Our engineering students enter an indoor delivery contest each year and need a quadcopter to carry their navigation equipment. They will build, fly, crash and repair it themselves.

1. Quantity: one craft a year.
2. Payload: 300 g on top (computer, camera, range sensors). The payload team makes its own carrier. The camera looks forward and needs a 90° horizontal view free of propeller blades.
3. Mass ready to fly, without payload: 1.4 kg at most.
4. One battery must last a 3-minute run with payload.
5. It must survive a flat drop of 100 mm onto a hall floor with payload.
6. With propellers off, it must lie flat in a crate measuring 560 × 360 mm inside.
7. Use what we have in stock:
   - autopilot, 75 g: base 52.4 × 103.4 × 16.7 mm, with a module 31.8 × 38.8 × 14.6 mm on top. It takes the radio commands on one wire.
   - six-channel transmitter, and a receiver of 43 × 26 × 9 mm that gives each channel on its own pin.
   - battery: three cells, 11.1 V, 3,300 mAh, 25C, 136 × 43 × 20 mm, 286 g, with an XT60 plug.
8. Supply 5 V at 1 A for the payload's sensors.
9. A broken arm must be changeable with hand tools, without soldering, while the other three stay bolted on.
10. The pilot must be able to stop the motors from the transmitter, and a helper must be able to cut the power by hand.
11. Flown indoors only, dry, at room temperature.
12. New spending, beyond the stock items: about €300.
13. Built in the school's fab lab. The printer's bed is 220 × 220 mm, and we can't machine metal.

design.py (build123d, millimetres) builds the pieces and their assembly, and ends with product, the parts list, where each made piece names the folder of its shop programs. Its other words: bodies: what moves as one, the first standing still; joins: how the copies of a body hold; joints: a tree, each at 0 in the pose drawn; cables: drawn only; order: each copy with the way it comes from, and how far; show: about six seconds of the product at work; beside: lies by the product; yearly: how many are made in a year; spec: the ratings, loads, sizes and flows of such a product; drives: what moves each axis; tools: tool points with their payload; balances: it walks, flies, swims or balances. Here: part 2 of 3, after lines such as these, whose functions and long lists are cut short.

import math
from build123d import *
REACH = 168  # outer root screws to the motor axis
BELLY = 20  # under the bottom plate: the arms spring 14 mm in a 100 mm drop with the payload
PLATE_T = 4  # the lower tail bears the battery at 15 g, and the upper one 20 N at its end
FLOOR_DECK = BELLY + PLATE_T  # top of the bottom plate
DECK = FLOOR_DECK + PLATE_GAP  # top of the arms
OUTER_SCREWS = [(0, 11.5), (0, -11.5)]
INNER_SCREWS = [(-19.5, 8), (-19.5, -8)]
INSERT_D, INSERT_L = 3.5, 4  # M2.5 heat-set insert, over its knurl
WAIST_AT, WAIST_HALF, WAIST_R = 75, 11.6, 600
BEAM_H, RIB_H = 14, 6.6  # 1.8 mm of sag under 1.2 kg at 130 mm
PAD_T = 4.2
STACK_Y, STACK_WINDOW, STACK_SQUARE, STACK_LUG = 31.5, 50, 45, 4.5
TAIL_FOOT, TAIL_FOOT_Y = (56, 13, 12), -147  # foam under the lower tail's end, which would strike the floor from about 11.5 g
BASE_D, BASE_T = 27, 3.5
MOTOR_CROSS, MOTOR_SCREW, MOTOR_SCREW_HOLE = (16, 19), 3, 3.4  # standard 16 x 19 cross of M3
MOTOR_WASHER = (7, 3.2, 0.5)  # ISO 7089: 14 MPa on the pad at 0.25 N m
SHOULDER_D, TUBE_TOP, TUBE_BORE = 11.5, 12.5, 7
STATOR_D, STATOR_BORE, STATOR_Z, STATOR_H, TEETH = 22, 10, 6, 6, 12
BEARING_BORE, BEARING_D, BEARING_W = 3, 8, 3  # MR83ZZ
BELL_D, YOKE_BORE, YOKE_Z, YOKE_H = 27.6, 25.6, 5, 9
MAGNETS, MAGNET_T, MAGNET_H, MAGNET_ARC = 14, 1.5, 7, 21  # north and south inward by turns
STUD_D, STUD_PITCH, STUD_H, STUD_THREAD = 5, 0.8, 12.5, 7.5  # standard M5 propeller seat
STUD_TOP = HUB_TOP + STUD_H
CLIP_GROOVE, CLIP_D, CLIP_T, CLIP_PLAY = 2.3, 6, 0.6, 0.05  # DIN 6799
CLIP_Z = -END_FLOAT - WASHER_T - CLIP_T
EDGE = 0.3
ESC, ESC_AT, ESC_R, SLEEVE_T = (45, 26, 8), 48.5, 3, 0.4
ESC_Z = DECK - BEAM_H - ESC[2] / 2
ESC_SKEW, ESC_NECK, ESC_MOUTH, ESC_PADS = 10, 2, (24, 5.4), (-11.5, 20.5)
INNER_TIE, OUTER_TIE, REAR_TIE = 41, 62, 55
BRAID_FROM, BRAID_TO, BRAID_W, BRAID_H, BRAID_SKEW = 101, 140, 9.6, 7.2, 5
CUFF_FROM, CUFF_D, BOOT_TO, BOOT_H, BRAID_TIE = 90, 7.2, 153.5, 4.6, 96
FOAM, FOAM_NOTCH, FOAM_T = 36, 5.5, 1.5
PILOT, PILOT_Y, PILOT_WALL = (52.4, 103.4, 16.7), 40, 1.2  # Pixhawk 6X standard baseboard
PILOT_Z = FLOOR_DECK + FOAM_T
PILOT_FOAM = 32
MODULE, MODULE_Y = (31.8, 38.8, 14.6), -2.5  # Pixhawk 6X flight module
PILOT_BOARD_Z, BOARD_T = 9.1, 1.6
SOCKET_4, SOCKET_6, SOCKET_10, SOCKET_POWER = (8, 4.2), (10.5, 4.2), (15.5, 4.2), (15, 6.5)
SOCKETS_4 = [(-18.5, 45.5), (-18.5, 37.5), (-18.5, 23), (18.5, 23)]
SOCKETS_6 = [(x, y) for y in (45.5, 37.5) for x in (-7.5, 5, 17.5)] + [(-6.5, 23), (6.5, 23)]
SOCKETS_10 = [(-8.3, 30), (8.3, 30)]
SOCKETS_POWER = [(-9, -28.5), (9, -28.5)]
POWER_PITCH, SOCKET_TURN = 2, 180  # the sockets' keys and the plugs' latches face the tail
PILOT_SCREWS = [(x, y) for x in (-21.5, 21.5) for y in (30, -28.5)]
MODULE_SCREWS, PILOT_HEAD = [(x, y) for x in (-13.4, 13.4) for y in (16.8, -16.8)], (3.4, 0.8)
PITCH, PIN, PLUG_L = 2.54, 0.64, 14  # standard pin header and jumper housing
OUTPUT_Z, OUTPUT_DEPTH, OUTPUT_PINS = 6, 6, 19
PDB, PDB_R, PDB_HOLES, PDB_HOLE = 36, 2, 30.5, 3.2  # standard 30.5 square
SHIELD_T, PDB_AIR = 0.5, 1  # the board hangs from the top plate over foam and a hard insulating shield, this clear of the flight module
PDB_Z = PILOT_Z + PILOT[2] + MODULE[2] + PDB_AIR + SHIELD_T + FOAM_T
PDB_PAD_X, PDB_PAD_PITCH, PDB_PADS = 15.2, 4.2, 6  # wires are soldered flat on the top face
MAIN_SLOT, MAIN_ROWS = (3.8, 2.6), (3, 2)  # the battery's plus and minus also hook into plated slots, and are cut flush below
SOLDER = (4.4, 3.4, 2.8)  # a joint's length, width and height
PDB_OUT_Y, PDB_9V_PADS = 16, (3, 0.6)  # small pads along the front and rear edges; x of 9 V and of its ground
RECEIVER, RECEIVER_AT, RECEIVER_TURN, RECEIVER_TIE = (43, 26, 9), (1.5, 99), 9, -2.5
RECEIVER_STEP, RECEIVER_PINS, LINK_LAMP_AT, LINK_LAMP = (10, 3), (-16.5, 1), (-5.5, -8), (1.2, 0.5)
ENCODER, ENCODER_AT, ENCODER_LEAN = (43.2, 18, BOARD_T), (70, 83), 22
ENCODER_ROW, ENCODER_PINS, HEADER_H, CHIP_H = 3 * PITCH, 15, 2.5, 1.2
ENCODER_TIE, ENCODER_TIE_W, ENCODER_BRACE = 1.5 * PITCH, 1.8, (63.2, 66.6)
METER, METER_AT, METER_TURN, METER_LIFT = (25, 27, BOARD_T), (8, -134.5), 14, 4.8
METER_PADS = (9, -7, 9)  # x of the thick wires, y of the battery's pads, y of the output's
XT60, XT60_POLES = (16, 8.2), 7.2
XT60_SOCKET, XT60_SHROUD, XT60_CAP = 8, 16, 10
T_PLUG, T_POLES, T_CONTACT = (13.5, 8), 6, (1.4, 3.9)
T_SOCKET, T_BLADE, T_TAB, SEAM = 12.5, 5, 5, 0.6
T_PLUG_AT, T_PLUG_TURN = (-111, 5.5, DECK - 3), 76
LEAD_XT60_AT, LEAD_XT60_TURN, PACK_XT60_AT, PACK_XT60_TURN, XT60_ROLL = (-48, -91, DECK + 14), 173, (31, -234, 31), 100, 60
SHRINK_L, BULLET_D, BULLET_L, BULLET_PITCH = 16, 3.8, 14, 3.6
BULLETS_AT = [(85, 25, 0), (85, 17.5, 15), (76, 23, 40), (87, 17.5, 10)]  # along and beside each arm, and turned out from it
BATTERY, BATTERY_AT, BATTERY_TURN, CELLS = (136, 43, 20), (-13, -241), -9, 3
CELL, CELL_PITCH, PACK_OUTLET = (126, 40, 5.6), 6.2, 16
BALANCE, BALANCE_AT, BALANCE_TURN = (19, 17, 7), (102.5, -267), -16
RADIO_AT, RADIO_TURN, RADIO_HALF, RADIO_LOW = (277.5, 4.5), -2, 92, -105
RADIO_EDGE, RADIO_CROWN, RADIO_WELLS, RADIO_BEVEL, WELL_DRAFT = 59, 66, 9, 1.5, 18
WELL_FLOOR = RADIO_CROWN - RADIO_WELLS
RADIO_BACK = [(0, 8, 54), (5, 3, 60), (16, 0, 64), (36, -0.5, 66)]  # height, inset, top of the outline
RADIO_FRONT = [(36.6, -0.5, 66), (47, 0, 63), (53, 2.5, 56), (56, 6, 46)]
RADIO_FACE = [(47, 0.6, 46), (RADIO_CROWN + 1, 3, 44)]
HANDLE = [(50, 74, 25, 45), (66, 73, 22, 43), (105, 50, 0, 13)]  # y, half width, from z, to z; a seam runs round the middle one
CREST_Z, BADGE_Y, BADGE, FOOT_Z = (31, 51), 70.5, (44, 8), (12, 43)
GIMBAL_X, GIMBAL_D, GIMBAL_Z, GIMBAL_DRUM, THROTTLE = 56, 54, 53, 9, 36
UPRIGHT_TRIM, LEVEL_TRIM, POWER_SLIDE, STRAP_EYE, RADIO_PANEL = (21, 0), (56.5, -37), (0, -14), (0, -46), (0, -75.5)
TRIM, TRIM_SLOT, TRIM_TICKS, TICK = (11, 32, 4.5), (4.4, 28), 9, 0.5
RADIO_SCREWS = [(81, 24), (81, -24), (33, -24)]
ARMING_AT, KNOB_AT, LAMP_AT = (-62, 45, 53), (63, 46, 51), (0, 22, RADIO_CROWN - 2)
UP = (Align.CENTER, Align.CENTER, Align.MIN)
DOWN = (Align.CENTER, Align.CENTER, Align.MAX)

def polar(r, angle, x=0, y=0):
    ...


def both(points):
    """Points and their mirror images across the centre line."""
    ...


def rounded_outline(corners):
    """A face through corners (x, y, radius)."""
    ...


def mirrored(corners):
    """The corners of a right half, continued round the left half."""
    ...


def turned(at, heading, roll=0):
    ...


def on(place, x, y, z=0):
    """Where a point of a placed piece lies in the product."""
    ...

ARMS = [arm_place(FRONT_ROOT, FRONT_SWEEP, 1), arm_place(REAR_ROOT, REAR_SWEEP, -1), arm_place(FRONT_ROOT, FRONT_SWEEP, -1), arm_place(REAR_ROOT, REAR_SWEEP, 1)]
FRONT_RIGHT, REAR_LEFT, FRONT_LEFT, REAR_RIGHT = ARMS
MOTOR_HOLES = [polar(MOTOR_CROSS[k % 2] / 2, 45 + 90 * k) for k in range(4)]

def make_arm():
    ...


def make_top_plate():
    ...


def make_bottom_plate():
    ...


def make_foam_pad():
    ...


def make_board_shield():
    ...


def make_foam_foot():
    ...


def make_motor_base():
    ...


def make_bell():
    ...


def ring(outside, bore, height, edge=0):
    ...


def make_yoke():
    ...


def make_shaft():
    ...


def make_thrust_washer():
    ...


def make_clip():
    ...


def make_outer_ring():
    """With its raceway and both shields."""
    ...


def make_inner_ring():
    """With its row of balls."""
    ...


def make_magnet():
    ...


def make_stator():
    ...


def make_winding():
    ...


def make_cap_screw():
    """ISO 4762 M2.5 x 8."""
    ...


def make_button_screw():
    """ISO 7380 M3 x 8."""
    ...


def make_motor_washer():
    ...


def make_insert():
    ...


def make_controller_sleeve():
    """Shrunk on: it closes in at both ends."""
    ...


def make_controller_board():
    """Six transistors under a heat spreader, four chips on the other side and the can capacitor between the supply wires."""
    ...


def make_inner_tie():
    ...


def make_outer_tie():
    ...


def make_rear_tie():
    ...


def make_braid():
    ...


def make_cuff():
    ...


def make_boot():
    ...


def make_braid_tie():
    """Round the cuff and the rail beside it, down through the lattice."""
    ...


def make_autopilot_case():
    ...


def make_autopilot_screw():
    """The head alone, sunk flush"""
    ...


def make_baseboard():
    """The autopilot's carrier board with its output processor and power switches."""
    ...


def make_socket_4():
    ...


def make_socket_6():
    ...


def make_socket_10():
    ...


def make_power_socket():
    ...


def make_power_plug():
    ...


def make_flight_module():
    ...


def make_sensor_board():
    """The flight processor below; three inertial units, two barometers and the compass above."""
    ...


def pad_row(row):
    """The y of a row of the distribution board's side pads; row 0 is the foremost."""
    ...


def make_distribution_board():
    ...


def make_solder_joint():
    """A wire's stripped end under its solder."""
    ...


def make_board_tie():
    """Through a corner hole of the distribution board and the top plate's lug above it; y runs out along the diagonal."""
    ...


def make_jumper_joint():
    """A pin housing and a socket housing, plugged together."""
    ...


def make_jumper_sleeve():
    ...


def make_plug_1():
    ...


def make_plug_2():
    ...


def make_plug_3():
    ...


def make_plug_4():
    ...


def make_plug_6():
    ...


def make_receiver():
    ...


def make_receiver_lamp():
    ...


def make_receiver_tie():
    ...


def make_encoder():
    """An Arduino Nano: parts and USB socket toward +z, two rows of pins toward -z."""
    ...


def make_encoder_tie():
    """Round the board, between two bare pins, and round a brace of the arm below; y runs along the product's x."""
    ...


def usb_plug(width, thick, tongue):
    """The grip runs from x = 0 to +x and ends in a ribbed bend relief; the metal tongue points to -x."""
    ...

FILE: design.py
def make_mini_usb_plug():
    return usb_plug(11, 7.5, (2, 6.8, 3))  # the tongue ends at the socket's mouth


def make_usb_plug():
    return usb_plug(15, 7.5, (12, 12, 4.5))


# ---------------------------------------------------------------- power path

def make_power_module():
    width, length, thick = METER
    with BuildPart() as module:
        Box(width, length, thick, align=UP)
        with Locations((0, 0, thick)):
            with Locations((-7, -3)):  # inductor
                Box(10, 10, 4, align=UP)
            with Locations((8.5, 1)), GridLocations(0, 4, 1, 2):  # shunts
                Box(6.4, 3.2, 0.8, align=UP)
            with Locations((1.5, -1.5)), GridLocations(0, 5, 1, 3):
                Box(3, 3, 1, align=UP)
            with Locations((-7, -11)), GridLocations(5, 0, 2, 1):
                Box(2.5, 3.2, 1.6, align=UP)
        with BuildSketch(Plane.XZ.offset(length / 2 - 0.5)):  # can capacitor
            with Locations((0, thick / 2)):
                Circle(4.6)
        extrude(amount=22)
        chamfer(module.edges().filter_by(GeomType.CIRCLE).sort_by(Axis.Y)[0], 0.6)
        with Locations((0, -length / 2 - 2.5, thick / 2)):  # the can's crimp
            Torus(4.8, 0.7, rotation=(90, 0, 0), mode=Mode.SUBTRACT)
    return module.part


def make_module_socket():
    with BuildPart() as body:
        Box(*SOCKET_POWER, 5.6, align=UP)
        with Locations((0, SOCKET_POWER[1] / 2, 2.8)):
            Box(SOCKET_POWER[0] - 1.6, 8, SOCKET_POWER[1] - 1.6, mode=Mode.SUBTRACT)
        with Locations((0, 0.5, 5.6)), GridLocations(6, 0, 2, 1):  # latch windows
            Box(1.8, 2.4, 2, mode=Mode.SUBTRACT)
    return body.part


def make_module_sleeve():
    """Clear shrink sleeve, narrowing round the capacitor and the battery wires."""
    rows = [(6, 0, 26), (-14, 0, 26), (-19, 3.6, 18.4), (-33, 3.6, 18.4)]
    with BuildPart() as sleeve:
        for wall, mode in ((0, Mode.ADD), (0.3, Mode.SUBTRACT)):
            for y, x, width in rows:
                with BuildSketch(Plane.XZ.offset(-y)):
                    with Locations((x, 0.95)):
                        RectangleRounded(width - 0.4 - 2 * wall, 2 * METER_LIFT + 1.9 - 2 * wall, 1.5 - wall)
            loft(ruled=True, mode=mode)
    return sleeve.part


def make_xt60_pair():
    """Socket and plug, mated at x = 0, with the live socket toward -x; the minus pole lies at the chamfered side."""
    width, thick = XT60
    with BuildPart() as pair:
        with BuildSketch(Plane.YZ.offset(-XT60_SOCKET)):
            Rectangle(width, thick)
            chamfer(vertices().group_by(Axis.X)[0], 2.4)
        extrude(amount=XT60_SOCKET + XT60_SHROUD)
        Box(SEAM, width, thick, mode=Mode.SUBTRACT)
        Box(SEAM, width - 4, thick - 3)
        with Locations((-XT60_SOCKET / 2, 1), (XT60_SHROUD - 4, 1)), Locations((0, 0, thick / 2), (0, 0, -thick / 2)):  # finger grips
            Box(4, 10, 1, mode=Mode.SUBTRACT)
    return pair.part


def make_xt60_cap():
    with BuildPart() as cap:
        for x, less in ((0, 0.4), (XT60_CAP, 2)):
            with BuildSketch(Plane.YZ.offset(x)):
                RectangleRounded(XT60[0] - less, XT60[1] - less, 2)
        loft()
        with GridLocations(0, XT60_POLES, 1, 2):
            Cylinder(2.2, XT60_CAP, rotation=(0, 90, 0), align=UP, mode=Mode.SUBTRACT)
    return cap.part


def make_shrink_sleeve():
    return ring(5.4, 4.4, SHRINK_L)


def make_bullet():
    """A mated pair of 2 mm bullet connectors under shrink sleeve."""
    return ring(BULLET_D, 2, BULLET_L, EDGE)


def make_t_pair():
    """Socket and plug, mated at x = 0, with the plug toward +x."""
    width, thick = T_PLUG
    with BuildPart() as pair:
        with BuildSketch(Plane.YZ.offset(-T_SOCKET)):
            RectangleRounded(width, thick, 1)
        extrude(amount=T_SOCKET + T_BLADE)
        with Locations((0, -1, thick / 2)):
            Box(2 * T_SOCKET, 0.8, 0.8, mode=Mode.SUBTRACT)
        Box(SEAM / 2, width, thick, mode=Mode.SUBTRACT)
        with GridLocations(0, T_POLES, 1, 2):
            Box(2 * T_BLADE, *T_CONTACT)
    return pair.part


def make_t_tab():
    """A solder tab of the plug, with its joint."""
    with BuildPart() as tab:
        Box(T_TAB, *T_CONTACT, align=(Align.MIN, Align.CENTER, Align.CENTER))
        with Locations((T_TAB - 1.8, 0, 0)):
            Sphere(1.8)
    return tab.part


def make_battery_wrap():
    length, width, height = BATTERY
    with BuildPart() as wrap:
        Box(*BATTERY, align=UP)
        fillet(wrap.edges(), 2.5)
        with Locations((0, 0, 1)):
            Box(length - 3, CELL[1], height - 2, align=UP, mode=Mode.SUBTRACT)
        with BuildSketch(Plane.YZ.offset(length / 2)):  # outlets of the main and balance leads
            with Locations((PACK_OUTLET, height / 2), (-PACK_OUTLET, height / 2)):
                SlotOverall(13, 5, rotation=90)
        extrude(amount=-2, mode=Mode.SUBTRACT)
    return wrap.part


def make_cell():
    """A pouch with its two tabs."""
    with BuildPart() as cell:
        Box(*CELL)
        fillet(cell.edges().filter_by(Axis.X), 1.5)
        with Locations((CELL[0] / 2, 0, 0)), GridLocations(0, 2 * PACK_OUTLET - 6, 1, 2):
            Box(6, 10, 0.4, align=(Align.MIN, Align.CENTER, Align.CENTER))
    return cell.part


def make_balance_plug():
    length, width, height = BALANCE
    with BuildPart() as plug:
        Box(*BALANCE, align=UP)
        fillet(plug.edges().filter_by(Axis.Z), 1.5)
        with Locations((0, 0, height + 7)):  # thumb dimple
            Sphere(8.2, mode=Mode.SUBTRACT)
        with Locations((length / 2, 0, height / 2)):
            Box(8, 11, 4)
            with Locations((4, 0, 0)), GridLocations(0, 2.5, 1, 4):  # JST XH, four ways
                Box(3, 1, 4, mode=Mode.SUBTRACT)
    return plug.part


# ---------------------------------------------------------------- transmitter

def radio_plan(z, inset, top):
    side, low = RADIO_HALF - inset, RADIO_LOW + inset
    with BuildSketch(Plane.XY.offset(z)) as plan:
        with BuildLine():
            ThreePointArc((4 - side, top - 16), (0, top), (side - 4, top - 16))
            for s in (1, -1):
                Spline((s * (side - 4), top - 16), (s * side, top - 24), tangents=((s, -0.4), (0, -1)))
                Spline((s * side, top - 24), (s * (side - 2.5), -50), (s * (side - 8), low + 22), (s * (side - 27), low + 7), tangents=((0, -1), (-s, -0.22)))
            ThreePointArc((27 - side, low + 7), (0, low), (side - 27, low + 7))
        make_face()
    return plan.sketch


def trim():
    """An arched scale along y, with its ticks toward -x and a ribbed lever in its slot."""
    width, length, height = TRIM
    with BuildPart() as scale:
        for lower, mode in ((0, Mode.ADD), (TICK, Mode.PRIVATE)):
            with BuildSketch(Plane.YZ):
                with BuildLine():
                    ThreePointArc((-length / 2, 1.5 - lower), (0, height - lower), (length / 2, 1.5 - lower))
                    Polyline((length / 2, 1.5 - lower), (length / 2, -1), (-length / 2, -1), (-length / 2, 1.5 - lower))
                make_face()
            core = extrude(amount=width / 2, both=True, mode=mode)
        with Locations((-width / 2, 0)), GridLocations(0, TRIM_SLOT[1] / (TRIM_TICKS - 1), 1, TRIM_TICKS):
            Box(5, TICK, height, align=UP, mode=Mode.SUBTRACT)
        add(core)
        Box(*TRIM_SLOT, height, align=UP, mode=Mode.SUBTRACT)
        Box(TRIM_SLOT[0], 8, height + 1, align=UP)
        with Locations((0, 0, height + 1)), GridLocations(0, 1.6, 1, 4):
            Box(TRIM_SLOT[0], TICK, 2 * TICK, mode=Mode.SUBTRACT)
    return scale.part


def gimbal_drum():
    with BuildPart() as drum:
        Cylinder(GIMBAL_DRUM, 32, rotation=(0, 90, 0))
        with GridLocations(26, 0, 2, 1):  # seams between the drum and its cheeks
            Cylinder(GIMBAL_DRUM, TICK, rotation=(0, 90, 0), mode=Mode.SUBTRACT)
        Cylinder(GIMBAL_DRUM - 1, 32, rotation=(0, 90, 0))
    return drum.part


def radio_knob():
    with BuildPart() as knob:
        Cone(6, 5, 17, align=UP)
        with Locations((0, 0, 17)):
            Torus(3, TICK, mode=Mode.SUBTRACT)
            with PolarLocations(5.4, 12):
                Cylinder(0.7, 8, align=DOWN, mode=Mode.SUBTRACT)
    return knob.part


def make_transmitter():
    crown = RADIO_HALF**2 / (2 * (RADIO_CROWN - RADIO_EDGE))
    back, front, face = ([radio_plan(*row) for row in rows] for rows in (RADIO_BACK, RADIO_FRONT, RADIO_FACE))
    seam = radio_plan(RADIO_BACK[-1][0], 0.5, RADIO_BACK[-1][2] - 1)
    opening = rounded_outline(mirrored([(50, 50, 0), (48, 74, 3), (41, 97, 3)]))
    crest = rounded_outline(mirrored([(72, 46, 0), (64, 60, 10), (41, 67, 3), (33, 77, 4), (10, 79.5, 40)]))
    foot = rounded_outline(mirrored([(75, -85, 0), (69, -113, 2)]))
    badge = rounded_outline(mirrored([(BADGE[0] / 2 - 4, BADGE_Y - BADGE[1] / 2, 0), (BADGE[0] / 2, BADGE_Y, 0), (BADGE[0] / 2 - 4, BADGE_Y + BADGE[1] / 2, 0)]))
    gimbals, top = both([(GIMBAL_X, 0)]), Plane.XY.offset(RADIO_CROWN)
    trims = [turned((*at, WELL_FLOOR), turn) for at, turn in zip(both([UPRIGHT_TRIM, LEVEL_TRIM]), (0, 180, 90, 90))]
    scale, drum, knob = trim(), gimbal_drum(), radio_knob()
    with BuildPart() as handle:
        for y, half, low, high in HANDLE:
            with BuildSketch(Plane.XZ.offset(-y)):
                with Locations((0, (low + high) / 2)):
                    RectangleRounded(2 * half, high - low, 4)
        loft(ruled=True)
        y, half, low, high = HANDLE[1]
        with BuildSketch(Plane.XZ.offset(-y)):
            with Locations((0, (low + high) / 2)):
                Rectangle(2 * half + 4, high - low + 4)
                RectangleRounded(2 * half - 2, high - low - 2, 3, mode=Mode.SUBTRACT)
        extrude(amount=TICK / 2, both=True, mode=Mode.SUBTRACT)
        extrude(opening, amount=RADIO_CROWN, dir=(0, 0, 1), mode=Mode.SUBTRACT)
    with BuildPart() as ends:  # aerial housing with its badge recess, and foot
        for shape, (low, high) in ((crest, CREST_Z), (foot, FOOT_Z)):
            extrude(Pos(0, 0, low) * shape, amount=high - low, dir=(0, 0, 1))
            chamfer(ends.edges().filter_by(lambda e: abs(e.center().Z - high) < 0.01), RADIO_BEVEL / 2)
        extrude(Pos(0, 0, CREST_Z[1]) * badge, amount=2 * TICK, dir=(0, 0, -1), mode=Mode.SUBTRACT)
    with BuildPart() as label:  # its recess follows the crown
        with BuildSketch(top):
            with Locations(RADIO_PANEL):
                RectangleRounded(73, 37, 6)
        extrude(amount=RADIO_WELLS, both=True)
        with Locations((0, 0, RADIO_CROWN - crown)):
            Cylinder(crown - 2 * TICK, 4 * RADIO_HALF, rotation=(90, 0, 0), mode=Mode.SUBTRACT)
    with BuildPart() as case:
        loft(face, ruled=True)
        with Locations((0, 0, RADIO_CROWN - crown)):
            Cylinder(crown, 4 * RADIO_HALF, rotation=(90, 0, 0), mode=Mode.INTERSECT)
        chamfer(case.faces().sort_by(Axis.Z)[-1].edges(), RADIO_BEVEL)
        loft(front)
        extrude(seam, amount=1, dir=(0, 0, 1))
        loft(back)
        add([handle.part, ends.part])
        add(label.part, mode=Mode.SUBTRACT)
        with BuildSketch(top):  # trim and switch recesses
            with Locations(*both([UPRIGHT_TRIM])):
                RectangleRounded(19, 43, 3.5)
            with Locations(*both([LEVEL_TRIM])):
                RectangleRounded(43, 18, 3.5)
            with Locations(POWER_SLIDE):
                RectangleRounded(16, 37, 3.5)
        extrude(amount=-RADIO_WELLS, taper=WELL_DRAFT, mode=Mode.SUBTRACT)
        with Locations(top), Locations(*gimbals):  # gimbal wells, with their centring marks
            Cone(GIMBAL_D / 2 - 2, GIMBAL_D / 2 + 0.5, RADIO_WELLS, align=DOWN, mode=Mode.SUBTRACT)
            Box(37, 27, 17, align=DOWN, mode=Mode.SUBTRACT)
            with GridLocations(0, 39, 1, 2):
                Box(TICK, 6, RADIO_WELLS + TICK, align=DOWN, mode=Mode.SUBTRACT)
        with Locations((0, 0, GIMBAL_Z)), Locations(*gimbals):
            add(drum)
        with Locations(top), Locations(*both(RADIO_SCREWS)):
            Cylinder(3.3, RADIO_WELLS, align=DOWN, mode=Mode.SUBTRACT)
        with Locations(*trims):
            add(scale)
        with Locations((*POWER_SLIDE, WELL_FLOOR)):
            Box(9, 24, 7, align=UP)
            with GridLocations(0, 2, 1, 8):
                Box(9, 1, 7.6, align=UP)
        with BuildSketch(Plane.XZ.offset(-STRAP_EYE[1])):
            with Locations((0, RADIO_CROWN - 1)):
                Trapezoid(25, 5, 45, align=(Align.CENTER, Align.MIN))
                Trapezoid(13, 3, 45, align=(Align.CENTER, Align.MIN), mode=Mode.SUBTRACT)
        extrude(amount=3.2, both=True)
        with Locations(KNOB_AT):
            add(knob)
        with Locations(ARMING_AT):
            Cylinder(7, 15, align=UP, mode=Mode.SUBTRACT)
        with Locations(LAMP_AT):
            Cylinder(3, 3, align=UP, mode=Mode.SUBTRACT)
    return case.part


def make_transmitter_screw():
    """The head alone, with its cross recess"""
    with BuildPart() as head:
        Cylinder(2.5, 1.8, align=UP)
        fillet(head.edges().sort_by(Axis.Z)[-1], 0.9)
        with Locations((0, 0, 1.8)), PolarLocations(0, 2, angular_range=180):
            Box(3, 0.7, 1.2, align=DOWN, mode=Mode.SUBTRACT)
    return head.part


def make_stick():
    with BuildPart() as stick:
        with BuildSketch(Plane.XZ):
            Polygon((0, GIMBAL_DRUM), (2.2, GIMBAL_DRUM), (2.6, 20), (4.2, 27), (3.7, 28), (4.3, 29), (3.7, 30), (4.4, 31), (4.4, 37), (3.2, 37), (2.4, 35.5), (0, 35.5), align=None)
        revolve(axis=Axis.Z)
        with Locations((0, 0, 37)), PolarLocations(3.8, 10):
            Box(2, 0.9, 1.6, mode=Mode.SUBTRACT)
    return stick.part


def make_toggle():
    with BuildPart() as toggle:
        Cylinder(6.2, 4, align=UP)
        chamfer(toggle.edges().sort_by(Axis.Z)[-1], 1)
        with Locations((0, 0, 4)):  # the ring nut's slot
            Box(1.2, 13, 2, mode=Mode.SUBTRACT)
        Cylinder(3, 9, align=UP)
        with Locations(Location((0, 0, 8), (-15, 0, 0))):
            Cone(1.2, 2.3, 14, align=UP)
            with Locations((0, 0, 14)), GridLocations(0, 4.4, 1, 2):  # the lever's flats
                Box(5, 2, 14, mode=Mode.SUBTRACT)
    return toggle.part


def make_lamp():
    with BuildPart() as lamp:
        Cylinder(3, 3, align=UP)
        fillet(lamp.edges().sort_by(Axis.Z)[-1], 1.5)
    return lamp.part


# ---------------------------------------------------------------- where things lie

def pointing(at, way, across):
    """A place whose z points along way, and whose x along across."""
    return Location(Plane(at, across, way))


def lying(at, heading):
    """A place whose z points level, toward heading."""
    return turned(at, heading) * Rot(0, 90, 0)


MOTORS = [arm * Pos(REACH, 0, DECK) for arm in ARMS]
BELL_TURNS = (27, 13, 45, 7)
WAIST_SIDES = (-1, -1, 1, 1)  # the side of each arm that faces the plates' waist
BRAID_SIDES = (-1, 1, 1, -1)
CONTROLLERS = [arm * Pos(REAR_TIE, 0, ESC_Z) * Rot(0, 0, -side * ESC_SKEW * (k % 2)) * Pos(ESC_AT - REAR_TIE, 0, 0) for k, (arm, side) in enumerate(zip(ARMS, WAIST_SIDES))]
BRAIDS = [motor * Rot(0, 0, -side * BRAID_SKEW) for motor, side in zip(MOTORS, BRAID_SIDES)]
BRAID_TIES = [arm * Pos(BRAID_TIE, 0, 0) * Rot(0, 0, 90 - 90 * side) for arm, side in zip(ARMS, BRAID_SIDES)]
PHASES = (-1, 0, 1)
BULLETS = [
    [arm * turned((x, side * y, DECK), side * turn) * lying((0, side * BULLET_PITCH * k, 3 if k else 0.5), 0) for k in PHASES]
    for arm, side, (x, y, turn) in zip(ARMS, WAIST_SIDES, BULLETS_AT)]

AUTOPILOT = Pos(0, PILOT_Y, PILOT_Z)
SOCKET_DECK = AUTOPILOT * Pos(0, 0, PILOT_BOARD_Z + BOARD_T)
FLIGHT_MODULE = AUTOPILOT * Pos(0, MODULE_Y, PILOT[2])
OUTPUTS = [AUTOPILOT * pointing((k * PITCH, OUTPUT_DEPTH - PILOT[1] / 2, OUTPUT_Z), (0, -1, 0), (0, 0, 1)) for k in (9, 8, 7, 6, -7)]  # motors 1 to 4, radio in
BOARD = Pos(0, STACK_Y, PDB_Z)
FEED_ROWS = [row for row in range(PDB_PADS) if row not in MAIN_ROWS]
JOINTS = [BOARD * Pos(side * PDB_PAD_X, pad_row(row), BOARD_T) for side, rows in ((-1, MAIN_ROWS), (-1, FEED_ROWS), (1, FEED_ROWS)) for row in rows]
METER_PLACE = turned((*METER_AT, DECK + PLATE_T + METER_LIFT), METER_TURN)
METER_SOCKET = METER_PLACE * Pos(-5, (METER[1] - SOCKET_POWER[1]) / 2, BOARD_T)
POWER_PLUGS = [AUTOPILOT * turned((*SOCKETS_POWER[1], PILOT[2]), SOCKET_TURN), METER_SOCKET * pointing((0, SOCKET_POWER[1] / 2, 2.8), (0, 1, 0), (-1, 0, 0))]

RECEIVER_PLACE = turned((*RECEIVER_AT, DECK + PLATE_T), RECEIVER_TURN)
RECEIVER_BAY = RECEIVER_PLACE * Pos(*RECEIVER_PINS, RECEIVER_STEP[1])
CHANNELS_OUT, RECEIVER_SUPPLY = RECEIVER_BAY * turned((PITCH, PITCH / 2, 0), 90), RECEIVER_BAY * Pos(-PITCH / 2, -3 * PITCH, 0)
ENCODER_Z = DECK + ENCODER[1] / 2 * math.cos(math.radians(ENCODER_LEAN)) + BOARD_T * math.sin(math.radians(ENCODER_LEAN))
ENCODER_PLACE = Pos(*ENCODER_AT, ENCODER_Z) * Rot(0, ENCODER_LEAN, 0) * pointing((0, 0, 0), (1, 0, 0), (0, 1, 0))
# The Nano's pins: D2 to D5; D8 to D10; VIN and GND; 5V; the other row's GND.
ENCODER_FOUR, ENCODER_THREE, ENCODER_SUPPLY, SUPPLY_OUT, GROUND_OUT = (
    ENCODER_PLACE * pointing((k * PITCH, row * ENCODER_ROW, -HEADER_H), (0, 0, -1), (1, 0, 0)) for k, row in ((-1.5, -1), (4, -1), (-6.5, 1), (-4, 1), (-4, -1)))
MINI_USB = ENCODER_PLACE * Pos(ENCODER[0] / 2 + 3, 0, BOARD_T + 2)
BENCH_USB = turned((357, 274, 3.75), 248)
JUMPER_JOINTS = [lying((x, y, DECK + PLATE_T + PITCH / 2), -26) for x, y in ((7, 40), (5, 36))]
JUMPER_SLEEVE = lying((70, 1, DECK + 10), 183)

T_PAIR = turned(T_PLUG_AT, T_PLUG_TURN)
LEAD_XT60 = turned(LEAD_XT60_AT, LEAD_XT60_TURN, XT60_ROLL)
PACK_XT60 = turned(PACK_XT60_AT, PACK_XT60_TURN, XT60_ROLL)
PLUS, MINUS = 1, -1
LEAD_SLEEVES = {pole: [LEAD_XT60 * lying((XT60_SHROUD + SEAM, pole * XT60_POLES / 2, 0), 0), T_PAIR * lying((-T_SOCKET - SEAM, pole * T_POLES / 2, 0), 180)] for pole in (PLUS, MINUS)}
PACK_SLEEVES = {pole: PACK_XT60 * lying((-XT60_SOCKET - SEAM, pole * XT60_POLES / 2, 0), 180) for pole in (PLUS, MINUS)}
PACK = turned((*BATTERY_AT, 0), BATTERY_TURN)
BALANCE_PLACE = turned((*BALANCE_AT, 0), BALANCE_TURN)
RADIO = turned((*RADIO_AT, 0), RADIO_TURN)

if __name__ == "__main__":
    arm, pad, insert, cap_screw, button_screw = make_arm(), make_foam_pad(), make_insert(), make_cap_screw(), make_button_screw()
    base, stator, winding, outer_ring, inner_ring = make_motor_base(), make_stator(), make_winding(), make_outer_ring(), make_inner_ring()
    bell, yoke, magnet, shaft, washer, clip = make_bell(), make_yoke(), make_magnet(), make_shaft(), make_thrust_washer(), make_clip()
    sleeve, controller, braid, cuff, boot, bullet = make_controller_sleeve(), make_controller_board(), make_braid(), make_cuff(), make_boot(), make_bullet()
    inner_tie, outer_tie, rear_tie, braid_tie, board_tie = make_inner_tie(), make_outer_tie(), make_rear_tie(), make_braid_tie(), make_board_tie()
    socket_4, socket_6, socket_10, power_socket, power_plug = make_socket_4(), make_socket_6(), make_socket_10(), make_power_socket(), make_power_plug()
    plug_2, plug_3, jumper_joint, shrink, cell, stick = make_plug_2(), make_plug_3(), make_jumper_joint(), make_shrink_sleeve(), make_cell(), make_stick()
    plug_1, xt60_pair, xt60_cap, motor_washer = make_plug_1(), make_xt60_pair(), make_xt60_cap(), make_motor_washer()
    pilot_screw, radio_screw, solder, t_tab = make_autopilot_screw(), make_transmitter_screw(), make_solder_joint(), make_t_tab()
    under_pads = [motor * turned((x, y, -PAD_T), 0, 180) for motor in MOTORS for x, y in MOTOR_HOLES]
    bearings = [motor * Pos(0, 0, z) for motor in MOTORS for z in (0, TUBE_TOP - BEARING_W)]
    assembly = Compound(children=[
        Pos(0, 0, BELLY) * make_bottom_plate(),  # Bottom plate-1
        Pos(0, 0, DECK) * make_top_plate(),  # Top plate-1
        *[place * arm for place in ARMS],  # Arm
        *[place * Pos(x, y, DECK) * insert for place in ARMS for x, y in OUTER_SCREWS + INNER_SCREWS],  # Top insert
        *[place * turned((x, y, FLOOR_DECK), 0, 180) * insert for place in ARMS for x, y in OUTER_SCREWS],  # Bottom insert
        *[place * Pos(x, y, DECK + PLATE_T) * cap_screw for place in ARMS for x, y in OUTER_SCREWS + INNER_SCREWS],  # Top screw
        *[place * turned((x, y, BELLY), 0, 180) * cap_screw for place in ARMS for x, y in OUTER_SCREWS],  # Bottom screw
        *[place * base for place in MOTORS],  # Motor base
        *[place * Pos(0, 0, STATOR_Z) * stator for place in MOTORS],  # Stator
        *[place * Pos(0, 0, STATOR_Z) * winding for place in MOTORS],  # Winding
        *[place * outer_ring for place in bearings],  # Bearing outer ring
        *[place * inner_ring for place in bearings],  # Bearing inner ring
        *[place * Rot(0, 0, turn) * bell for place, turn in zip(MOTORS, BELL_TURNS)],  # Bell
        *[place * Pos(0, 0, YOKE_Z) * yoke for place in MOTORS],  # Yoke
        *[place * turned((0, 0, TUBE_TOP - MAGNET_H), turn + 360 * k / MAGNETS) * magnet for place, turn in zip(MOTORS, BELL_TURNS) for k in range(MAGNETS)],  # Magnet
        *[place * shaft for place in MOTORS],  # Shaft
        *[place * Pos(0, 0, CLIP_Z + CLIP_T) * washer for place in MOTORS],  # Thrust washer
        *[place * Pos(0, 0, CLIP_Z) * clip for place in MOTORS],  # Shaft clip
        *[place * motor_washer for place in under_pads],  # Motor washer
        *[place * Pos(0, 0, MOTOR_WASHER[2]) * button_screw for place in under_pads],  # Motor screw
        *[place * sleeve for place in CONTROLLERS],  # Controller sleeve
        *[place * controller for place in CONTROLLERS],  # Controller board
        *[place * Pos(INNER_TIE, 0, 0) * inner_tie for place in (FRONT_RIGHT, FRONT_LEFT)],  # Inner tie
        *[place * Pos(OUTER_TIE, 0, 0) * outer_tie for place in (FRONT_RIGHT, FRONT_LEFT)],  # Outer tie
        *[place * Pos(REAR_TIE, 0, 0) * rear_tie for place in (REAR_LEFT, REAR_RIGHT)],  # Rear tie
        *[place * braid for place in BRAIDS],  # Braid
        *[place * cuff for place in BRAIDS],  # Braid cuff
        *[place * boot for place in BRAIDS],  # Braid boot
        *[place * braid_tie for place in BRAID_TIES],  # Braid tie
        *[place * bullet for places in BULLETS for place in places],  # Bullet connector
        *[Pos(0, y, z) * pad for y, z in ((PILOT_Y - PILOT_FOAM, FLOOR_DECK), (PILOT_Y + PILOT_FOAM, FLOOR_DECK), (STACK_Y, PDB_Z - FOAM_T))],  # Foam pad
        Pos(0, TAIL_FOOT_Y, BELLY) * make_foam_foot(),  # Foam foot-1
        AUTOPILOT * make_autopilot_case(),  # Autopilot case-1
        AUTOPILOT * Pos(0, 0, PILOT_BOARD_Z) * make_baseboard(),  # Autopilot baseboard-1
        *[SOCKET_DECK * turned((x, y, 0), SOCKET_TURN) * socket_4 for x, y in SOCKETS_4],  # Four-way socket
        *[SOCKET_DECK * turned((x, y, 0), SOCKET_TURN) * socket_6 for x, y in SOCKETS_6],  # Six-way socket
        *[SOCKET_DECK * turned((x, y, 0), SOCKET_TURN) * socket_10 for x, y in SOCKETS_10],  # Ten-way socket
        *[SOCKET_DECK * turned((x, y, 0), SOCKET_TURN) * power_socket for x, y in SOCKETS_POWER],  # Power socket
        FLIGHT_MODULE * make_flight_module(),  # Flight module-1
        FLIGHT_MODULE * Pos(0, 0, MODULE[2] / 3) * make_sensor_board(),  # Sensor board-1
        *[place * pilot_screw for place in (*(AUTOPILOT * Pos(x, y, PILOT[2]) for x, y in PILOT_SCREWS), *(FLIGHT_MODULE * Pos(x, y, MODULE[2]) for x, y in MODULE_SCREWS))],  # Autopilot screw
        *[place * plug_3 for place in (*OUTPUTS, ENCODER_THREE)],  # Servo plug
        *[place * power_plug for place in POWER_PLUGS],  # Power plug
        BOARD * make_distribution_board(),  # Distribution board-1
        BOARD * Pos(0, 0, -FOAM_T - SHIELD_T) * make_board_shield(),  # Board shield-1
        *[place * solder for place in JOINTS],  # Solder joint
        *[turned((0, STACK_Y, 0), heading) * board_tie for heading in (-45, 135)],  # Board tie
        RECEIVER_PLACE * make_receiver(),  # Receiver-1
        RECEIVER_PLACE * Pos(*LINK_LAMP_AT, RECEIVER[2]) * make_receiver_lamp(),  # Receiver lamp-1
        RECEIVER_PLACE * Pos(RECEIVER_TIE, 0, 0) * make_receiver_tie(),  # Receiver tie-1
        ENCODER_PLACE * make_encoder(),  # Encoder board-1
        CHANNELS_OUT * make_plug_6(),  # Receiver plug-1
        ENCODER_FOUR * make_plug_4(),  # Encoder plug-1
        turned((0, ENCODER_AT[1] + ENCODER_TIE, 0), -90) * make_encoder_tie(),  # Encoder tie-1
        *[place * plug_2 for place in (RECEIVER_SUPPLY, ENCODER_SUPPLY)],  # Supply plug
        *[place * plug_1 for place in (SUPPLY_OUT, GROUND_OUT)],  # Single plug
        *[place * jumper_joint for place in JUMPER_JOINTS],  # Jumper connector
        JUMPER_SLEEVE * make_jumper_sleeve(),  # Jumper sleeve-1
        MINI_USB * make_mini_usb_plug(),  # Mini USB plug-1
        BENCH_USB * make_usb_plug(),  # USB plug-1
        METER_PLACE * make_power_module(),  # Power module-1
        METER_SOCKET * make_module_socket(),  # Power module socket-1

        METER_PLACE * make_module_sleeve(),  # Power module sleeve-1
        *[place * xt60_pair for place in (LEAD_XT60, PACK_XT60)],  # XT60 connector
        *[place * xt60_cap for place in (LEAD_XT60 * turned((-XT60_SOCKET - SEAM, 0, 0), 180), PACK_XT60 * Pos(XT60_SHROUD + SEAM, 0, 0))],  # XT60 cap
        T_PAIR * make_t_pair(),  # T connector-1
        *[T_PAIR * Pos(T_BLADE, pole * T_POLES / 2, 0) * t_tab for pole in (PLUS, MINUS)],  # T connector tab
        *[place * shrink for place in LEAD_SLEEVES[PLUS]],  # Red sleeve
        *[place * shrink for place in LEAD_SLEEVES[MINUS]],  # Black sleeve
        *[place * shrink for place in PACK_SLEEVES.values()],  # Green sleeve
        PACK * make_battery_wrap(),  # Battery-1
        *[PACK * Pos(-3.5, 0, BATTERY[2] / 2 + (k - 1) * CELL_PITCH) * cell for k in range(CELLS)],  # Battery cell
        BALANCE_PLACE * make_balance_plug(),  # Balance plug-1
        RADIO * make_transmitter(),  # Transmitter-1
        *[RADIO * turned((x, 0, GIMBAL_Z), 0, lean) * stick for x, lean in ((-GIMBAL_X, THROTTLE), (GIMBAL_X, 0))],  # Transmitter stick
        *[RADIO * Pos(x, y, WELL_FLOOR) * radio_screw for x, y in both(RADIO_SCREWS)],  # Transmitter screw
        RADIO * Pos(*ARMING_AT) * make_toggle(),  # Arming switch-1
        RADIO * Pos(*LAMP_AT) * make_lamp(),  # Transmitter lamp-1
    ])


# ---------------------------------------------------------------- wiring

RED, BLACK, BLUE, GREEN, YELLOW, WHITE = "#c8202c rubber", "black rubber", "#2f6fb0 rubber", "#1f9a68 rubber", "#d9c445 rubber", "white rubber"
GREY, PURPLE, BROWN, ORANGE = "#b5b5b0 rubber", "#5b4590 rubber", "#5a3020 rubber", "#e09020 rubber"
MAIN_D, FEED_D, PHASE_D, SIGNAL_D, SERVO_D = 4, 3, 1.8, 1.3, 1.1  # 12, 16, 20, 24 and 26 AWG
LOOP_SLACK = 0.45


def cable(d, finish, spots, ways):
    return {"d": d, "finish": finish, "through": [["frame", [round(v, 2) for v in p], [round(v, 3) for v in way.normalized()]] for p, way in zip(spots, ways)]}


def wire(d, finish, points):
    """A slack wire through points."""
    spots = [Vector(p) for p in points]
    steps = [b - a for a, b in zip(spots, spots[1:])]
    return cable(d, finish, spots, [steps[0], *(a.normalized() * b.length + b.normalized() * a.length for a, b in zip(steps, steps[1:])), steps[-1]])


def dressed_wire(d, finish, corners, slack=0):
    """A wire that runs straight and rounds each corner at three diameters' radius, or wider by that share of the straights to either side."""
    corners = [Vector(p) for p in corners]
    steps = [(b - a).normalized() for a, b in zip(corners, corners[1:])]
    least = [0, *(max(3 * d * math.tan(math.radians(a.get_angle(b)) / 2), d / 2) for a, b in zip(steps, steps[1:])), 0]
    spare = [(b - a).length - u - v for a, b, u, v in zip(corners, corners[1:], least, least[1:])]
    spots, ways = [corners[0]], [steps[0]]
    for k, (corner, before, after) in enumerate(zip(corners[1:], steps, steps[1:])):
        reach = least[k + 1] + slack * min(spare[k:k + 2])
        spots += [corner - before * reach, corner + after * reach]
        ways += [before, after]
    return cable(d, finish, [*spots, corners[-1]], [*ways, steps[-1]])


def beside(points, aside, rise=0):
    """The same way, moved aside to its left."""
    spots = [Vector(p) for p in points]
    ways = [spots[min(k + 1, len(spots) - 1)] - spots[max(k - 1, 0)] for k in range(len(spots))]
    return [p + Vector(-way.Y, way.X).normalized() * aside + Vector(0, 0, rise) for p, way in zip(spots, ways)]


def out_of(plug, x, reach=1.5):
    """Two points that lead a wire straight out of a jumper housing."""
    return [on(plug, x * PITCH, 0, PLUG_L), on(plug, x * PITCH, 0, PLUG_L + reach)]


def board_pad(side, row, d):
    """Three points that lead a wire flat off a side pad of the distribution board and down under the window's edge."""
    y, z = STACK_Y + pad_row(row), PDB_Z + BOARD_T + d / 2
    return [(side * (PDB_PAD_X + SOLDER[0] / 2), y, z), (side * PDB / 2, y, z - 0.1), (side * STACK_WINDOW / 2, y, DECK - d / 2 - 0.6)]


def phase_wires(n):
    """From the controller out under the arm and up to a bullet connector; from there over the arm, through the braid and up to the winding."""
    arm, esc, side, lane, braid = ARMS[n], CONTROLLERS[n], WAIST_SIDES[n], BRAID_SIDES[n], BRAIDS[n]
    along, aside, turn = BULLETS_AT[n]
    for k, finish, bullet in zip(PHASES, (RED, BLACK, BLUE), BULLETS[n]):
        across, reach = -side * k, 9 + 2 * k + turn / 15
        out = max(polar(BULLET_L + reach, turn, along)[0], BRAID_TIE + 2 * k + 5)
        yield dressed_wire(PHASE_D, BLACK, [
            on(esc, ESC_PADS[1], 5 * across), on(esc, ESC[0] / 2 + 3, 5 * across), on(arm, out - 3, 3 * across, ESC_Z),
            on(arm, out, side * max(aside + BULLET_PITCH * k - 3, WAIST_HALF + PHASE_D), ESC_Z), on(bullet, 0, 0, BULLET_L + reach), on(bullet, 0, 0, BULLET_L)], LOOP_SLACK)
        y, z, back = 1.15 * across, CUFF_D / 2 + (0.7 if k else -1.3), min(along, CUFF_FROM - 8) - 4 - 2 * k
        yield dressed_wire(PHASE_D, finish, [
            on(bullet, 0, 0, 0), on(bullet, 0, 0, turn / 15 - 8.5 - 2 * k), on(braid, back - REACH, y, z), on(braid, BRAID_TO - REACH - 4, y, z),
            on(braid, BOOT_TO - REACH - 2, 1.85 * across, BOOT_H / 2), on(MOTORS[n], -11.5, 1.85 * across + 0.7 * lane, BOOT_H / 2), on(MOTORS[n], -8.8, 1.85 * across + 0.5 * lane, 3.7)], LOOP_SLACK)


def lamp_leads(n):
    """A motor's two thin lamp leads, unused: they leave the braid, arch away from the phases and are tucked down through the lattice."""
    away, lane = -WAIST_SIDES[n], BRAID_SIDES[n]
    for finish, y, z, x in ((BLACK, 1.7, 2.1, 83), (RED, 0.8, 5.9, 81)):
        way = [(x + 2, 5 * lane + away * (y + 2), DECK + z - 0.6), (x - 0.5, 4.1 * away + 0.4 * lane, DECK - 1.5), (x - 0.5, 3.5 * away, DECK - RIB_H - 4)]
        yield wire(SERVO_D, finish, [*(on(BRAIDS[n], at - REACH, away * y, z) for at in (BRAID_FROM, CUFF_FROM + 3, CUFF_FROM)), *(on(ARMS[n], *p) for p in way)])


def feed_wires(n, outer, inner):
    """A controller's two supply wires, as (side and row of the pad, way): the inner one hugs the arm's root, the outer one swings under it to the far pad."""
    arm, esc, side, rear = ARMS[n], CONTROLLERS[n], WAIST_SIDES[n], n % 2
    near = {
        side: [(16.8, 16, 41), (18.8, 1.5, 43.5)] if rear else [(15, 16, 41), (16, 4, 41.5), (19, -5, 44)],
        -side: [(2, 18.5, 50), (14, 18 + rear, ESC_Z + 0.5)]}
    for pole, (pad, way) in ((side, outer), (-side, inner)):
        yield wire(FEED_D, RED if pole == PLUS else BLACK, [
            *board_pad(*pad, FEED_D), *way, *(on(arm, x, side * y, z) for x, y, z in near[pole]), *(on(esc, x, -pole * 9.6) for x in (-ESC[0] / 2, ESC_PADS[0]))])


def servo_lead(n, near, way):
    """Brown is ground, red 5 V and orange the signal, which goes to the header's top row."""
    path = [*(on(CONTROLLERS[n], x, WAIST_SIDES[n] * 5.8) for x in (ESC_PADS[0], -ESC[0] / 2)), *(on(ARMS[n], *p) for p in near), *way]
    for k, finish in zip(PHASES, (BROWN, RED, ORANGE)):
        yield wire(SERVO_D, finish, [*beside(path, k * SERVO_D), *reversed(out_of(OUTPUTS[n], k, 3))])


def main_wires(pole, finish):
    xt, tee, up = pole * XT60_POLES / 2, pole * T_POLES / 2, BOARD_T / 2 + pole * (MAIN_D + BOARD_T) / 2
    lead_sleeve, tee_sleeve = LEAD_SLEEVES[pole]
    loop = {PLUS: [(40.5, -272, 33), (56.5, -279, 30), (71, -269, 23.5), (75, -253, 18), (67.5, -240, 14)], MINUS: [(43.5, -270, 26.5), (59.5, -275, 22), (73, -267, 14.5), (77, -252, 9), (69.5, -239.5, 7)]}[pole]
    yield wire(MAIN_D, finish, [on(PACK, BATTERY[0] / 2 - 4, PACK_OUTLET, (BATTERY[2] + pole * CELL_PITCH) / 2), on(PACK, BATTERY[0] / 2 - 1, PACK_OUTLET, (BATTERY[2] + pole * CELL_PITCH) / 2), *reversed(loop), on(PACK_SLEEVES[pole], 0, 0, SHRINK_L + 1), on(PACK_SLEEVES[pole], 0, 0, SHRINK_L), on(PACK_SLEEVES[pole], 0, 0, -SEAM)])
    yield dressed_wire(MAIN_D, finish, [
        on(PACK_XT60, XT60_SHROUD, xt), on(PACK_XT60, XT60_SHROUD + XT60_CAP + 9 - 1.5 * pole, xt), on(METER_PLACE, METER_PADS[0], -39.5 - 1.5 * pole, up), on(METER_PLACE, *METER_PADS[:2], up)])
    yield wire(MAIN_D, finish, [
        on(METER_PLACE, *METER_PADS[::2], up), on(METER_PLACE, METER_PADS[0], METER[1] / 2, up), (8 - pole, -109 - pole, 75 + 3 * pole), (-10, -98 - 1.5 * pole, 77 + 3 * pole),
        on(LEAD_XT60, -XT60_SOCKET - XT60_CAP - 1, xt), on(LEAD_XT60, -XT60_SOCKET - XT60_CAP, xt), on(LEAD_XT60, -XT60_SOCKET, xt)])
    yield wire(MAIN_D, finish, [
        on(lead_sleeve, 0, 0, -SEAM), on(lead_sleeve, 0, 0, SHRINK_L), (-97, -80 - pole, 78 + 2.2 * pole), (-110, -66, 76.5 + 2.2 * pole), (-118.5, -47, 70 + 2.3 * pole),
        on(tee_sleeve, 0, 0, SHRINK_L + 1), on(tee_sleeve, 0, 0, SHRINK_L), on(tee_sleeve, 0, 0, -SEAM)])
    way = {PLUS: [(-106, 27, 58), (-94, 37, 54), (-74, 42, 54), (-52, 39, 54), (-36, 32, 58)], MINUS: [(-103, 28, 63), (-93, 42, 58), (-77, 49.5, 48), (-57, 47, 47), (-37, 37, 54)]}[pole]
    yield wire(MAIN_D, finish, [on(T_PAIR, T_BLADE + T_TAB, tee), on(T_PAIR, T_BLADE + T_TAB + 2, tee), *way, *reversed(board_pad(-1, MAIN_ROWS[pole == MINUS], MAIN_D))])


def power_lead():
    """One to one, in the same way of both plugs: 1 and 2 carry 5.2 V, 3 and 4 the readings, 5 and 6 ground."""
    way = [(9.5, 10.5, 60), (10, 8, 68), (9.5, 1, 72), (7, -19, 71), (1.5, -43, 69.5), (-1, -63, 69), (-3, -93, 69), (-3, -104, 70.5)]
    for pin in range(1, 7):
        x, (pilot, meter) = (pin - 3.5) * POWER_PITCH, POWER_PLUGS
        yield wire(SIGNAL_D, RED if pin == 1 else BLACK, [
            on(pilot, x, 0, 4), on(pilot, x, 0, 6), *((a - 0.8 * x, b, c) for a, b, c in way), on(meter, x, 0, 5), on(meter, x, 0, 4)])


def jumpers():
    way = [(-19, 98, 94), (-28, 88, 93), (-32, 74, 86), (-29, 63, 79), (-20, 56.5, 76), (-7, 55.5, 75), (6, 62, 75), (16, 75, 75), (27, 83, 76), (38, 85, 77)]
    inputs = [(ENCODER_THREE, 0), (ENCODER_THREE, -1), *((ENCODER_FOUR, 1.5 - k) for k in range(4))]
    for k, (finish, pin) in enumerate(zip((WHITE, GREY, PURPLE, BLUE, GREEN, YELLOW), inputs)):
        yield wire(SIGNAL_D, finish, [*out_of(CHANNELS_OUT, k - 2.5), *beside(way, SIGNAL_D * (2.5 - k), 0.4 * (k - 2.5)), *reversed(out_of(*pin))])
    way = [(-20.5, 85, 93), (-28, 71, 92), (-31, 56, 83), (-22, 47.5, 78), (-9, 46, 77), (8, 51, 77), (28, 62, 78)]
    for k, finish, near, pin in ((0.5, WHITE, (44, 72, 88), SUPPLY_OUT), (-0.5, BLACK, (40, 70, 76), GROUND_OUT)):  # 5 V to the receiver's middle pin
        yield wire(SIGNAL_D, finish, [*out_of(RECEIVER_SUPPLY, k), *beside(way, k * SIGNAL_D), near, *reversed(out_of(pin, 0))])
    yield wire(SIGNAL_D, GREY, [
        *out_of(ENCODER_THREE, 1), (39, 87, 79.5), (28, 72, 81.5), (21, 52, 81), (18.5, 36, 76), (17.5, 20, 69), (16.5, 10, 60), (10, -2, 49), (0, -16, 42), (-6, -27, 37), (-14, -29, 34.5),
        *reversed(out_of(OUTPUTS[4], 1))])
    way = [(45.5, 57, 87), (49.5, 50.5, 84.5), (56, 45, 81.5), (67, 34, 78.5), (75, 19, 75.5), (77, 8, 74), on(JUMPER_SLEEVE, 0, 0, -1), on(JUMPER_SLEEVE, 0, 0, PLUG_L / 2), on(JUMPER_SLEEVE, 0, 0, PLUG_L + 1), (49, 7, 72.5), (43, 19, 70)]
    for k, finish, tail, joint, pad in ((0.5, BLUE, BLACK, JUMPER_JOINTS[1], PDB_9V_PADS[1]), (-0.5, GREEN, RED, JUMPER_JOINTS[0], PDB_9V_PADS[0])):
        yield wire(SIGNAL_D, finish, [*out_of(ENCODER_SUPPLY, k), (46.5, 64 + k, 88.5 + 3.4 * k), *beside(way, k * SIGNAL_D), on(joint, 0, 0, 2 * PLUG_L + 1.5), on(joint, 0, 0, 2 * PLUG_L)])
        yield wire(SIGNAL_D, tail, [on(joint, 0, 0, 0), on(joint, 0, 0, -1), on(BOARD, pad - 1, 13.5, 7.5), on(BOARD, pad, PDB_OUT_Y, BOARD_T + 2), on(BOARD, pad, PDB_OUT_Y, BOARD_T)])


def balance_lead():
    for k, finish in enumerate((RED, BLACK, BLACK, BLACK)):
        way = [(61, -262.5, 7), (73, -258.5, 3), (85, -261, 3)]
        yield wire(SIGNAL_D, finish, [*(on(PACK, BATTERY[0] / 2 - x, -PACK_OUTLET, 5.2 + k * SIGNAL_D) for x in (4, 0)), *beside(way, (k - 1.5) * SIGNAL_D), on(BALANCE_PLACE, -BALANCE[0] / 2, (k - 1.5) * 2.5, 3.5)])


# Rails
# - Battery, 11.1 V, 3300 mAh, 25 C (82 A): XT60, power module, XT60, T plug and distribution board, all on 12 AWG; about 36 A in hover.
#   The autopilot holds the total to the plugs' 60 A by the power module's reading; the board is laid out for the pack's 82 A.
#   Four 16 AWG pairs feed the speed controllers, 15 A each and 20 A for seconds; three 20 AWG phases each go on through bullet connectors to a motor.
# - Power module, 5.2 V, 3 A: the autopilot with its inertial units, barometers and compass, by the six-way lead, which also carries the voltage and current readings.
# - Distribution board, 9 V, 1 A, behind a 2 A fuse: the encoder board's VIN by the green jumper, and its ground by the blue one.
# - Encoder board, 5 V, 0.1 A: the receiver by the white jumper, and its ground by the black one.
# - Distribution board, 5 V, 1.5 A, behind a 2 A fuse: spare pads for sensors.
# Signals: receiver, six jumpers, encoder board, grey jumper, the autopilot's radio input; outputs 1 to 4, servo leads, speed controllers.
# The motors have no brakes or encoders: the controllers commutate from back-EMF.
# The distribution board's field swamps the compass under it, which is switched off: indoors the heading comes from the gyros and the payload's camera.
# As on all such craft, the pack has no protection board and the motor rail no fuse. Against deep discharge, the autopilot lands on the
# power module's reading, and the controllers cut off at 3 V a cell.
# Stop: the transmitter's switch disarms the autopilot, and pulling the battery's XT60 cuts the drives.
# Wires end at the face of their joint, pad or housing, without their stripped cores
cables = [
    *main_wires(PLUS, RED), *main_wires(MINUS, BLACK),
    *feed_wires(0, ((1, 0), [(34, 40, 60.5), (46, 35.5, 57), (59, 38, 51), (67, 49, 45)]), ((1, 1), [(33, 39, 56.5), (44, 48, 52)])),
    *feed_wires(1, ((-1, 5), [(-34, 19, 56), (-47, 11, 51), (-59, -2, 46), (-65, -13, 42.5)]), ((-1, 4), [(-33, 22.5, 60), (-40, 12, 57.5), (-46, -2, 53)])),
    *feed_wires(2, ((-1, 0), [(-38, 42, 61), (-51, 40.5, 59), (-60.5, 42.5, 57), (-67, 49, 51.5), (-68, 57, 44.5)]), ((-1, 1), [(-33, 40.5, 57), (-44, 50, 52)])),
    *feed_wires(3, ((1, 5), [(34, 19, 56), (48, 11, 51), (59, -2, 46), (65, -13, 42.5)]), ((1, 4), [(33, 22.5, 60), (40, 11, 57.5), (46, -3, 53)])),
    *(phase for n in range(4) for phase in phase_wires(n)),
    *servo_lead(0, [(22, -6.5, 42.5), (20, -10, 37.5), (16.5, -15.5, 34.5), (9, -20, 34.5)], [(63, 51, 36.5), (64, 40, 39.5), (59, 19, 40.5), (48, 3, 37.5), (37, -8, 39.5), (31, -20, 42.5), (26, -31, 43.5), (23.5, -36, 38.5), (22.9, -31, 33)]),
    *servo_lead(1, [(19, -7, 45), (11, -2, 44), (-2, 1, 39.5), (-9, 5, 37.5)], [(-26, -31, 36.5), (-29, -45, 33.5), (-30, -59, 31.5), (-21, -66, 31.5), (-10, -64, 31.5), (1, -56, 31.5), (11, -44, 31.5), (19, -32, 32)]),
    *servo_lead(2, [(22, 6.5, 42.5), (20, 10, 37.5), (16.5, 15.5, 34.5), (9, 20, 34.5)], [(-59, 52, 37.5), (-58, 42, 41.5), (-60, 23, 43.5), (-53, 8, 44.5), (-36, -3, 46.5), (-20, -10, 46.5), (-5, -18, 43.5), (6, -27, 40.5), (14, -29.5, 37)]),
    *servo_lead(3, [(22.5, 9.5, 42), (20.5, 4, 37.5), (18.5, -4, 36.5), (16.5, -13, 37.5)], [(39, -51, 38.5), (33, -60, 39.5), (21, -70, 37.5), (12, -79, 36.5), (5, -70, 35.5), (4, -54, 35.5), (12, -36, 35.5)]),
    *(lead for n in range(4) for lead in lamp_leads(n)),
    *power_lead(), *jumpers(), *balance_lead(),
    wire(SERVO_D, BLACK, [  # the receiver's aerial
        on(RECEIVER_PLACE, RECEIVER[0] / 2, 0, 4), (25, 103, 71.5), (28, 109, 70.5), (25, 115, 66.5), (16, 114.5, 62), (-5, 111.5, 62), (-24, 110.5, 62), (-44, 111, 62), (-57, 117, 62.5), (-68, 125, 63.5), (-80, 141, 65.5)]),
    wire(3.6, BLACK, [  # USB lead to the bench
        on(MINI_USB, 33, 0), on(MINI_USB, 36, 0), (75, 167, 65), (81, 190, 54), (98, 203, 41), (122, 206, 28), (149, 199, 15), (182, 186, 4.5), (219, 173, 2), (256, 171, 2), (291, 180, 2), (321, 204, 2),
        on(BENCH_USB, 42, 0), on(BENCH_USB, 33, 0)]),
]


# ---------------------------------------------------------------- the product

def copies(name, count, group=0):
    """The names of count copies; with group, of that motor or arm."""
    return [f"{name}-{group * count + k + 1}" for k in range(count)]


def put(names, way, travel):
    return {"put": names, "from": [round(v, 3) for v in way], "travel": travel}


def heading(place, *way):
    """Where a direction of a placed piece points."""
    return tuple(b - a for a, b in zip(on(place, 0, 0), on(place, *way)))


def tied(name):
    return {"put": [name], "in_place": "tied"}


ABOVE, BELOW = (0, 0, 1), (0, 0, -1)
ROTORS = ["front right rotor", "rear left rotor", "front left rotor", "rear right rotor"]
SPINS = (1, 1, -1, -1)
ARM_TIES = [["Inner tie-1", "Outer tie-1"], ["Rear tie-1"], ["Inner tie-2", "Outer tie-2"], ["Rear tie-2"]]
MAIN_JOINTS, FEED_JOINTS = copies("Solder joint", len(MAIN_ROWS)), copies("Solder joint", len(JOINTS))[len(MAIN_ROWS):]
TRANSMITTER_PARTS = ["Transmitter-1", *copies("Transmitter stick", 2), *copies("Transmitter screw", 2 * len(RADIO_SCREWS)), "Arming switch-1", "Transmitter lamp-1"]
AUTOPILOT_PARTS = [
    "Autopilot case-1", "Autopilot baseboard-1", "Flight module-1", "Sensor board-1", *copies("Autopilot screw", len(PILOT_SCREWS + MODULE_SCREWS)),
    *copies("Four-way socket", len(SOCKETS_4)), *copies("Six-way socket", len(SOCKETS_6)), *copies("Ten-way socket", len(SOCKETS_10)), *copies("Power socket", len(SOCKETS_POWER))]


def rotor_parts(n):
    return [*(f"{name}-{n + 1}" for name in ("Bell", "Yoke", "Shaft", "Thrust washer", "Shaft clip")), *copies("Magnet", MAGNETS, n), *copies("Bearing inner ring", 2, n)]


def motor_parts(n):
    return [*(f"{name}-{n + 1}" for name in ("Motor base", "Stator", "Winding")), *copies("Bearing outer ring", 2, n), *rotor_parts(n)]


def arm_joins(n):
    k = n + 1
    return [
        *([insert, f"Arm-{k}", "press"] for insert in copies("Top insert", 4, n) + copies("Bottom insert", 2, n)),  # melted in, flush with the face
        *([tie, held, "tie"] for tie in ARM_TIES[n] for held in (f"Arm-{k}", f"Controller sleeve-{k}")),
        [f"Braid tie-{k}", f"Arm-{k}", "tie"], [f"Braid tie-{k}", f"Braid cuff-{k}", "tie"]]


def arm_steps(n):
    """An arm is built aside, with its controller's supply wires hanging free."""
    k = n + 1
    return [
        {"group": f"arm {k}", "steps": [
            {"put": [f"Arm-{k}"]}, put(copies("Top insert", 4, n), ABOVE, 8), put(copies("Bottom insert", 2, n), BELOW, 8),
            put(motor_parts(n), ABOVE, 10), put(copies("Motor washer", 4, n), BELOW, DECK), put(copies("Motor screw", 4, n), BELOW, DECK),
            put([f"Controller sleeve-{k}", f"Controller board-{k}"], BELOW, DECK - BEAM_H), *map(tied, ARM_TIES[n]),
            put([f"Braid-{k}", f"Braid cuff-{k}", f"Braid boot-{k}"], ABOVE, 25), tied(f"Braid tie-{k}")]},  # the braid is slid over the leads
        put([f"@arm {k}"], ABOVE, 60), put(copies("Bottom screw", 2, n), BELOW, 15)]


def plugged(name, place, way=(0, 0, 1), travel=10):
    return put([name], heading(place, *way), travel)


def bought(name, grams, finish, material):
    return {"bought": name, "grams": grams, "finish": finish, "material": material}


PIXHAWK = "autopilot Pixhawk 6X on its standard baseboard, 5 V"
SPEED_CONTROLLER = "brushless speed controller 20 A, 30 A burst, 2 to 4 cells, with low-voltage cut-off"
MOTOR = "brushless outrunner motor 2206, 2300 rpm/V, 20 A, dynamically balanced"
BRAIDED_SLEEVE = "braided cable sleeve 8 mm with shrink ends"
POWER_MODULE = "power module PM02D, 60 A, 100 A burst, 5.2 V 3 A"
T_CONNECTOR = "T connector, plug and socket mated, 60 A"
RADIO_RECEIVER = "radio receiver Futaba R3106GF, 2.4 GHz, six channels, 5 V"
LIPO = "LiPo battery pack 3S 11.1 V 3300 mAh 25C"
TRANSMITTER = "radio transmitter Futaba T6L, 2.4 GHz, six channels"
SHORT_TIE, LONG_TIE = "cable tie 2.5 x 100", "cable tie 2.5 x 150"  # they close round 69 and 110 mm; arm and controller measure 93
ANODISED = "#7a5cb8 anodised aluminium"
HEAT_SET_INSERT = f"heat-set insert M2.5 x {INSERT_L}, {INSERT_D} over the knurl"
INSERT_THREADS = [{"male": False, "d": 2.5, "pitch": 0.45, "from": [0, 0, 0], "to": [0, 0, -INSERT_L]}]
BASE_THREADS = [{"male": False, "d": MOTOR_SCREW, "pitch": 0.5, "from": [x, y, 0], "to": [x, y, BASE_T]} for x, y in MOTOR_HOLES]
STUD_THREADS = [{"male": True, "d": STUD_D, "pitch": STUD_PITCH, "from": [0, 0, STUD_TOP], "to": [0, 0, STUD_TOP - STUD_THREAD]}]

product = {
    "name": "Wide-front quadcopter",
    "yearly": 1,
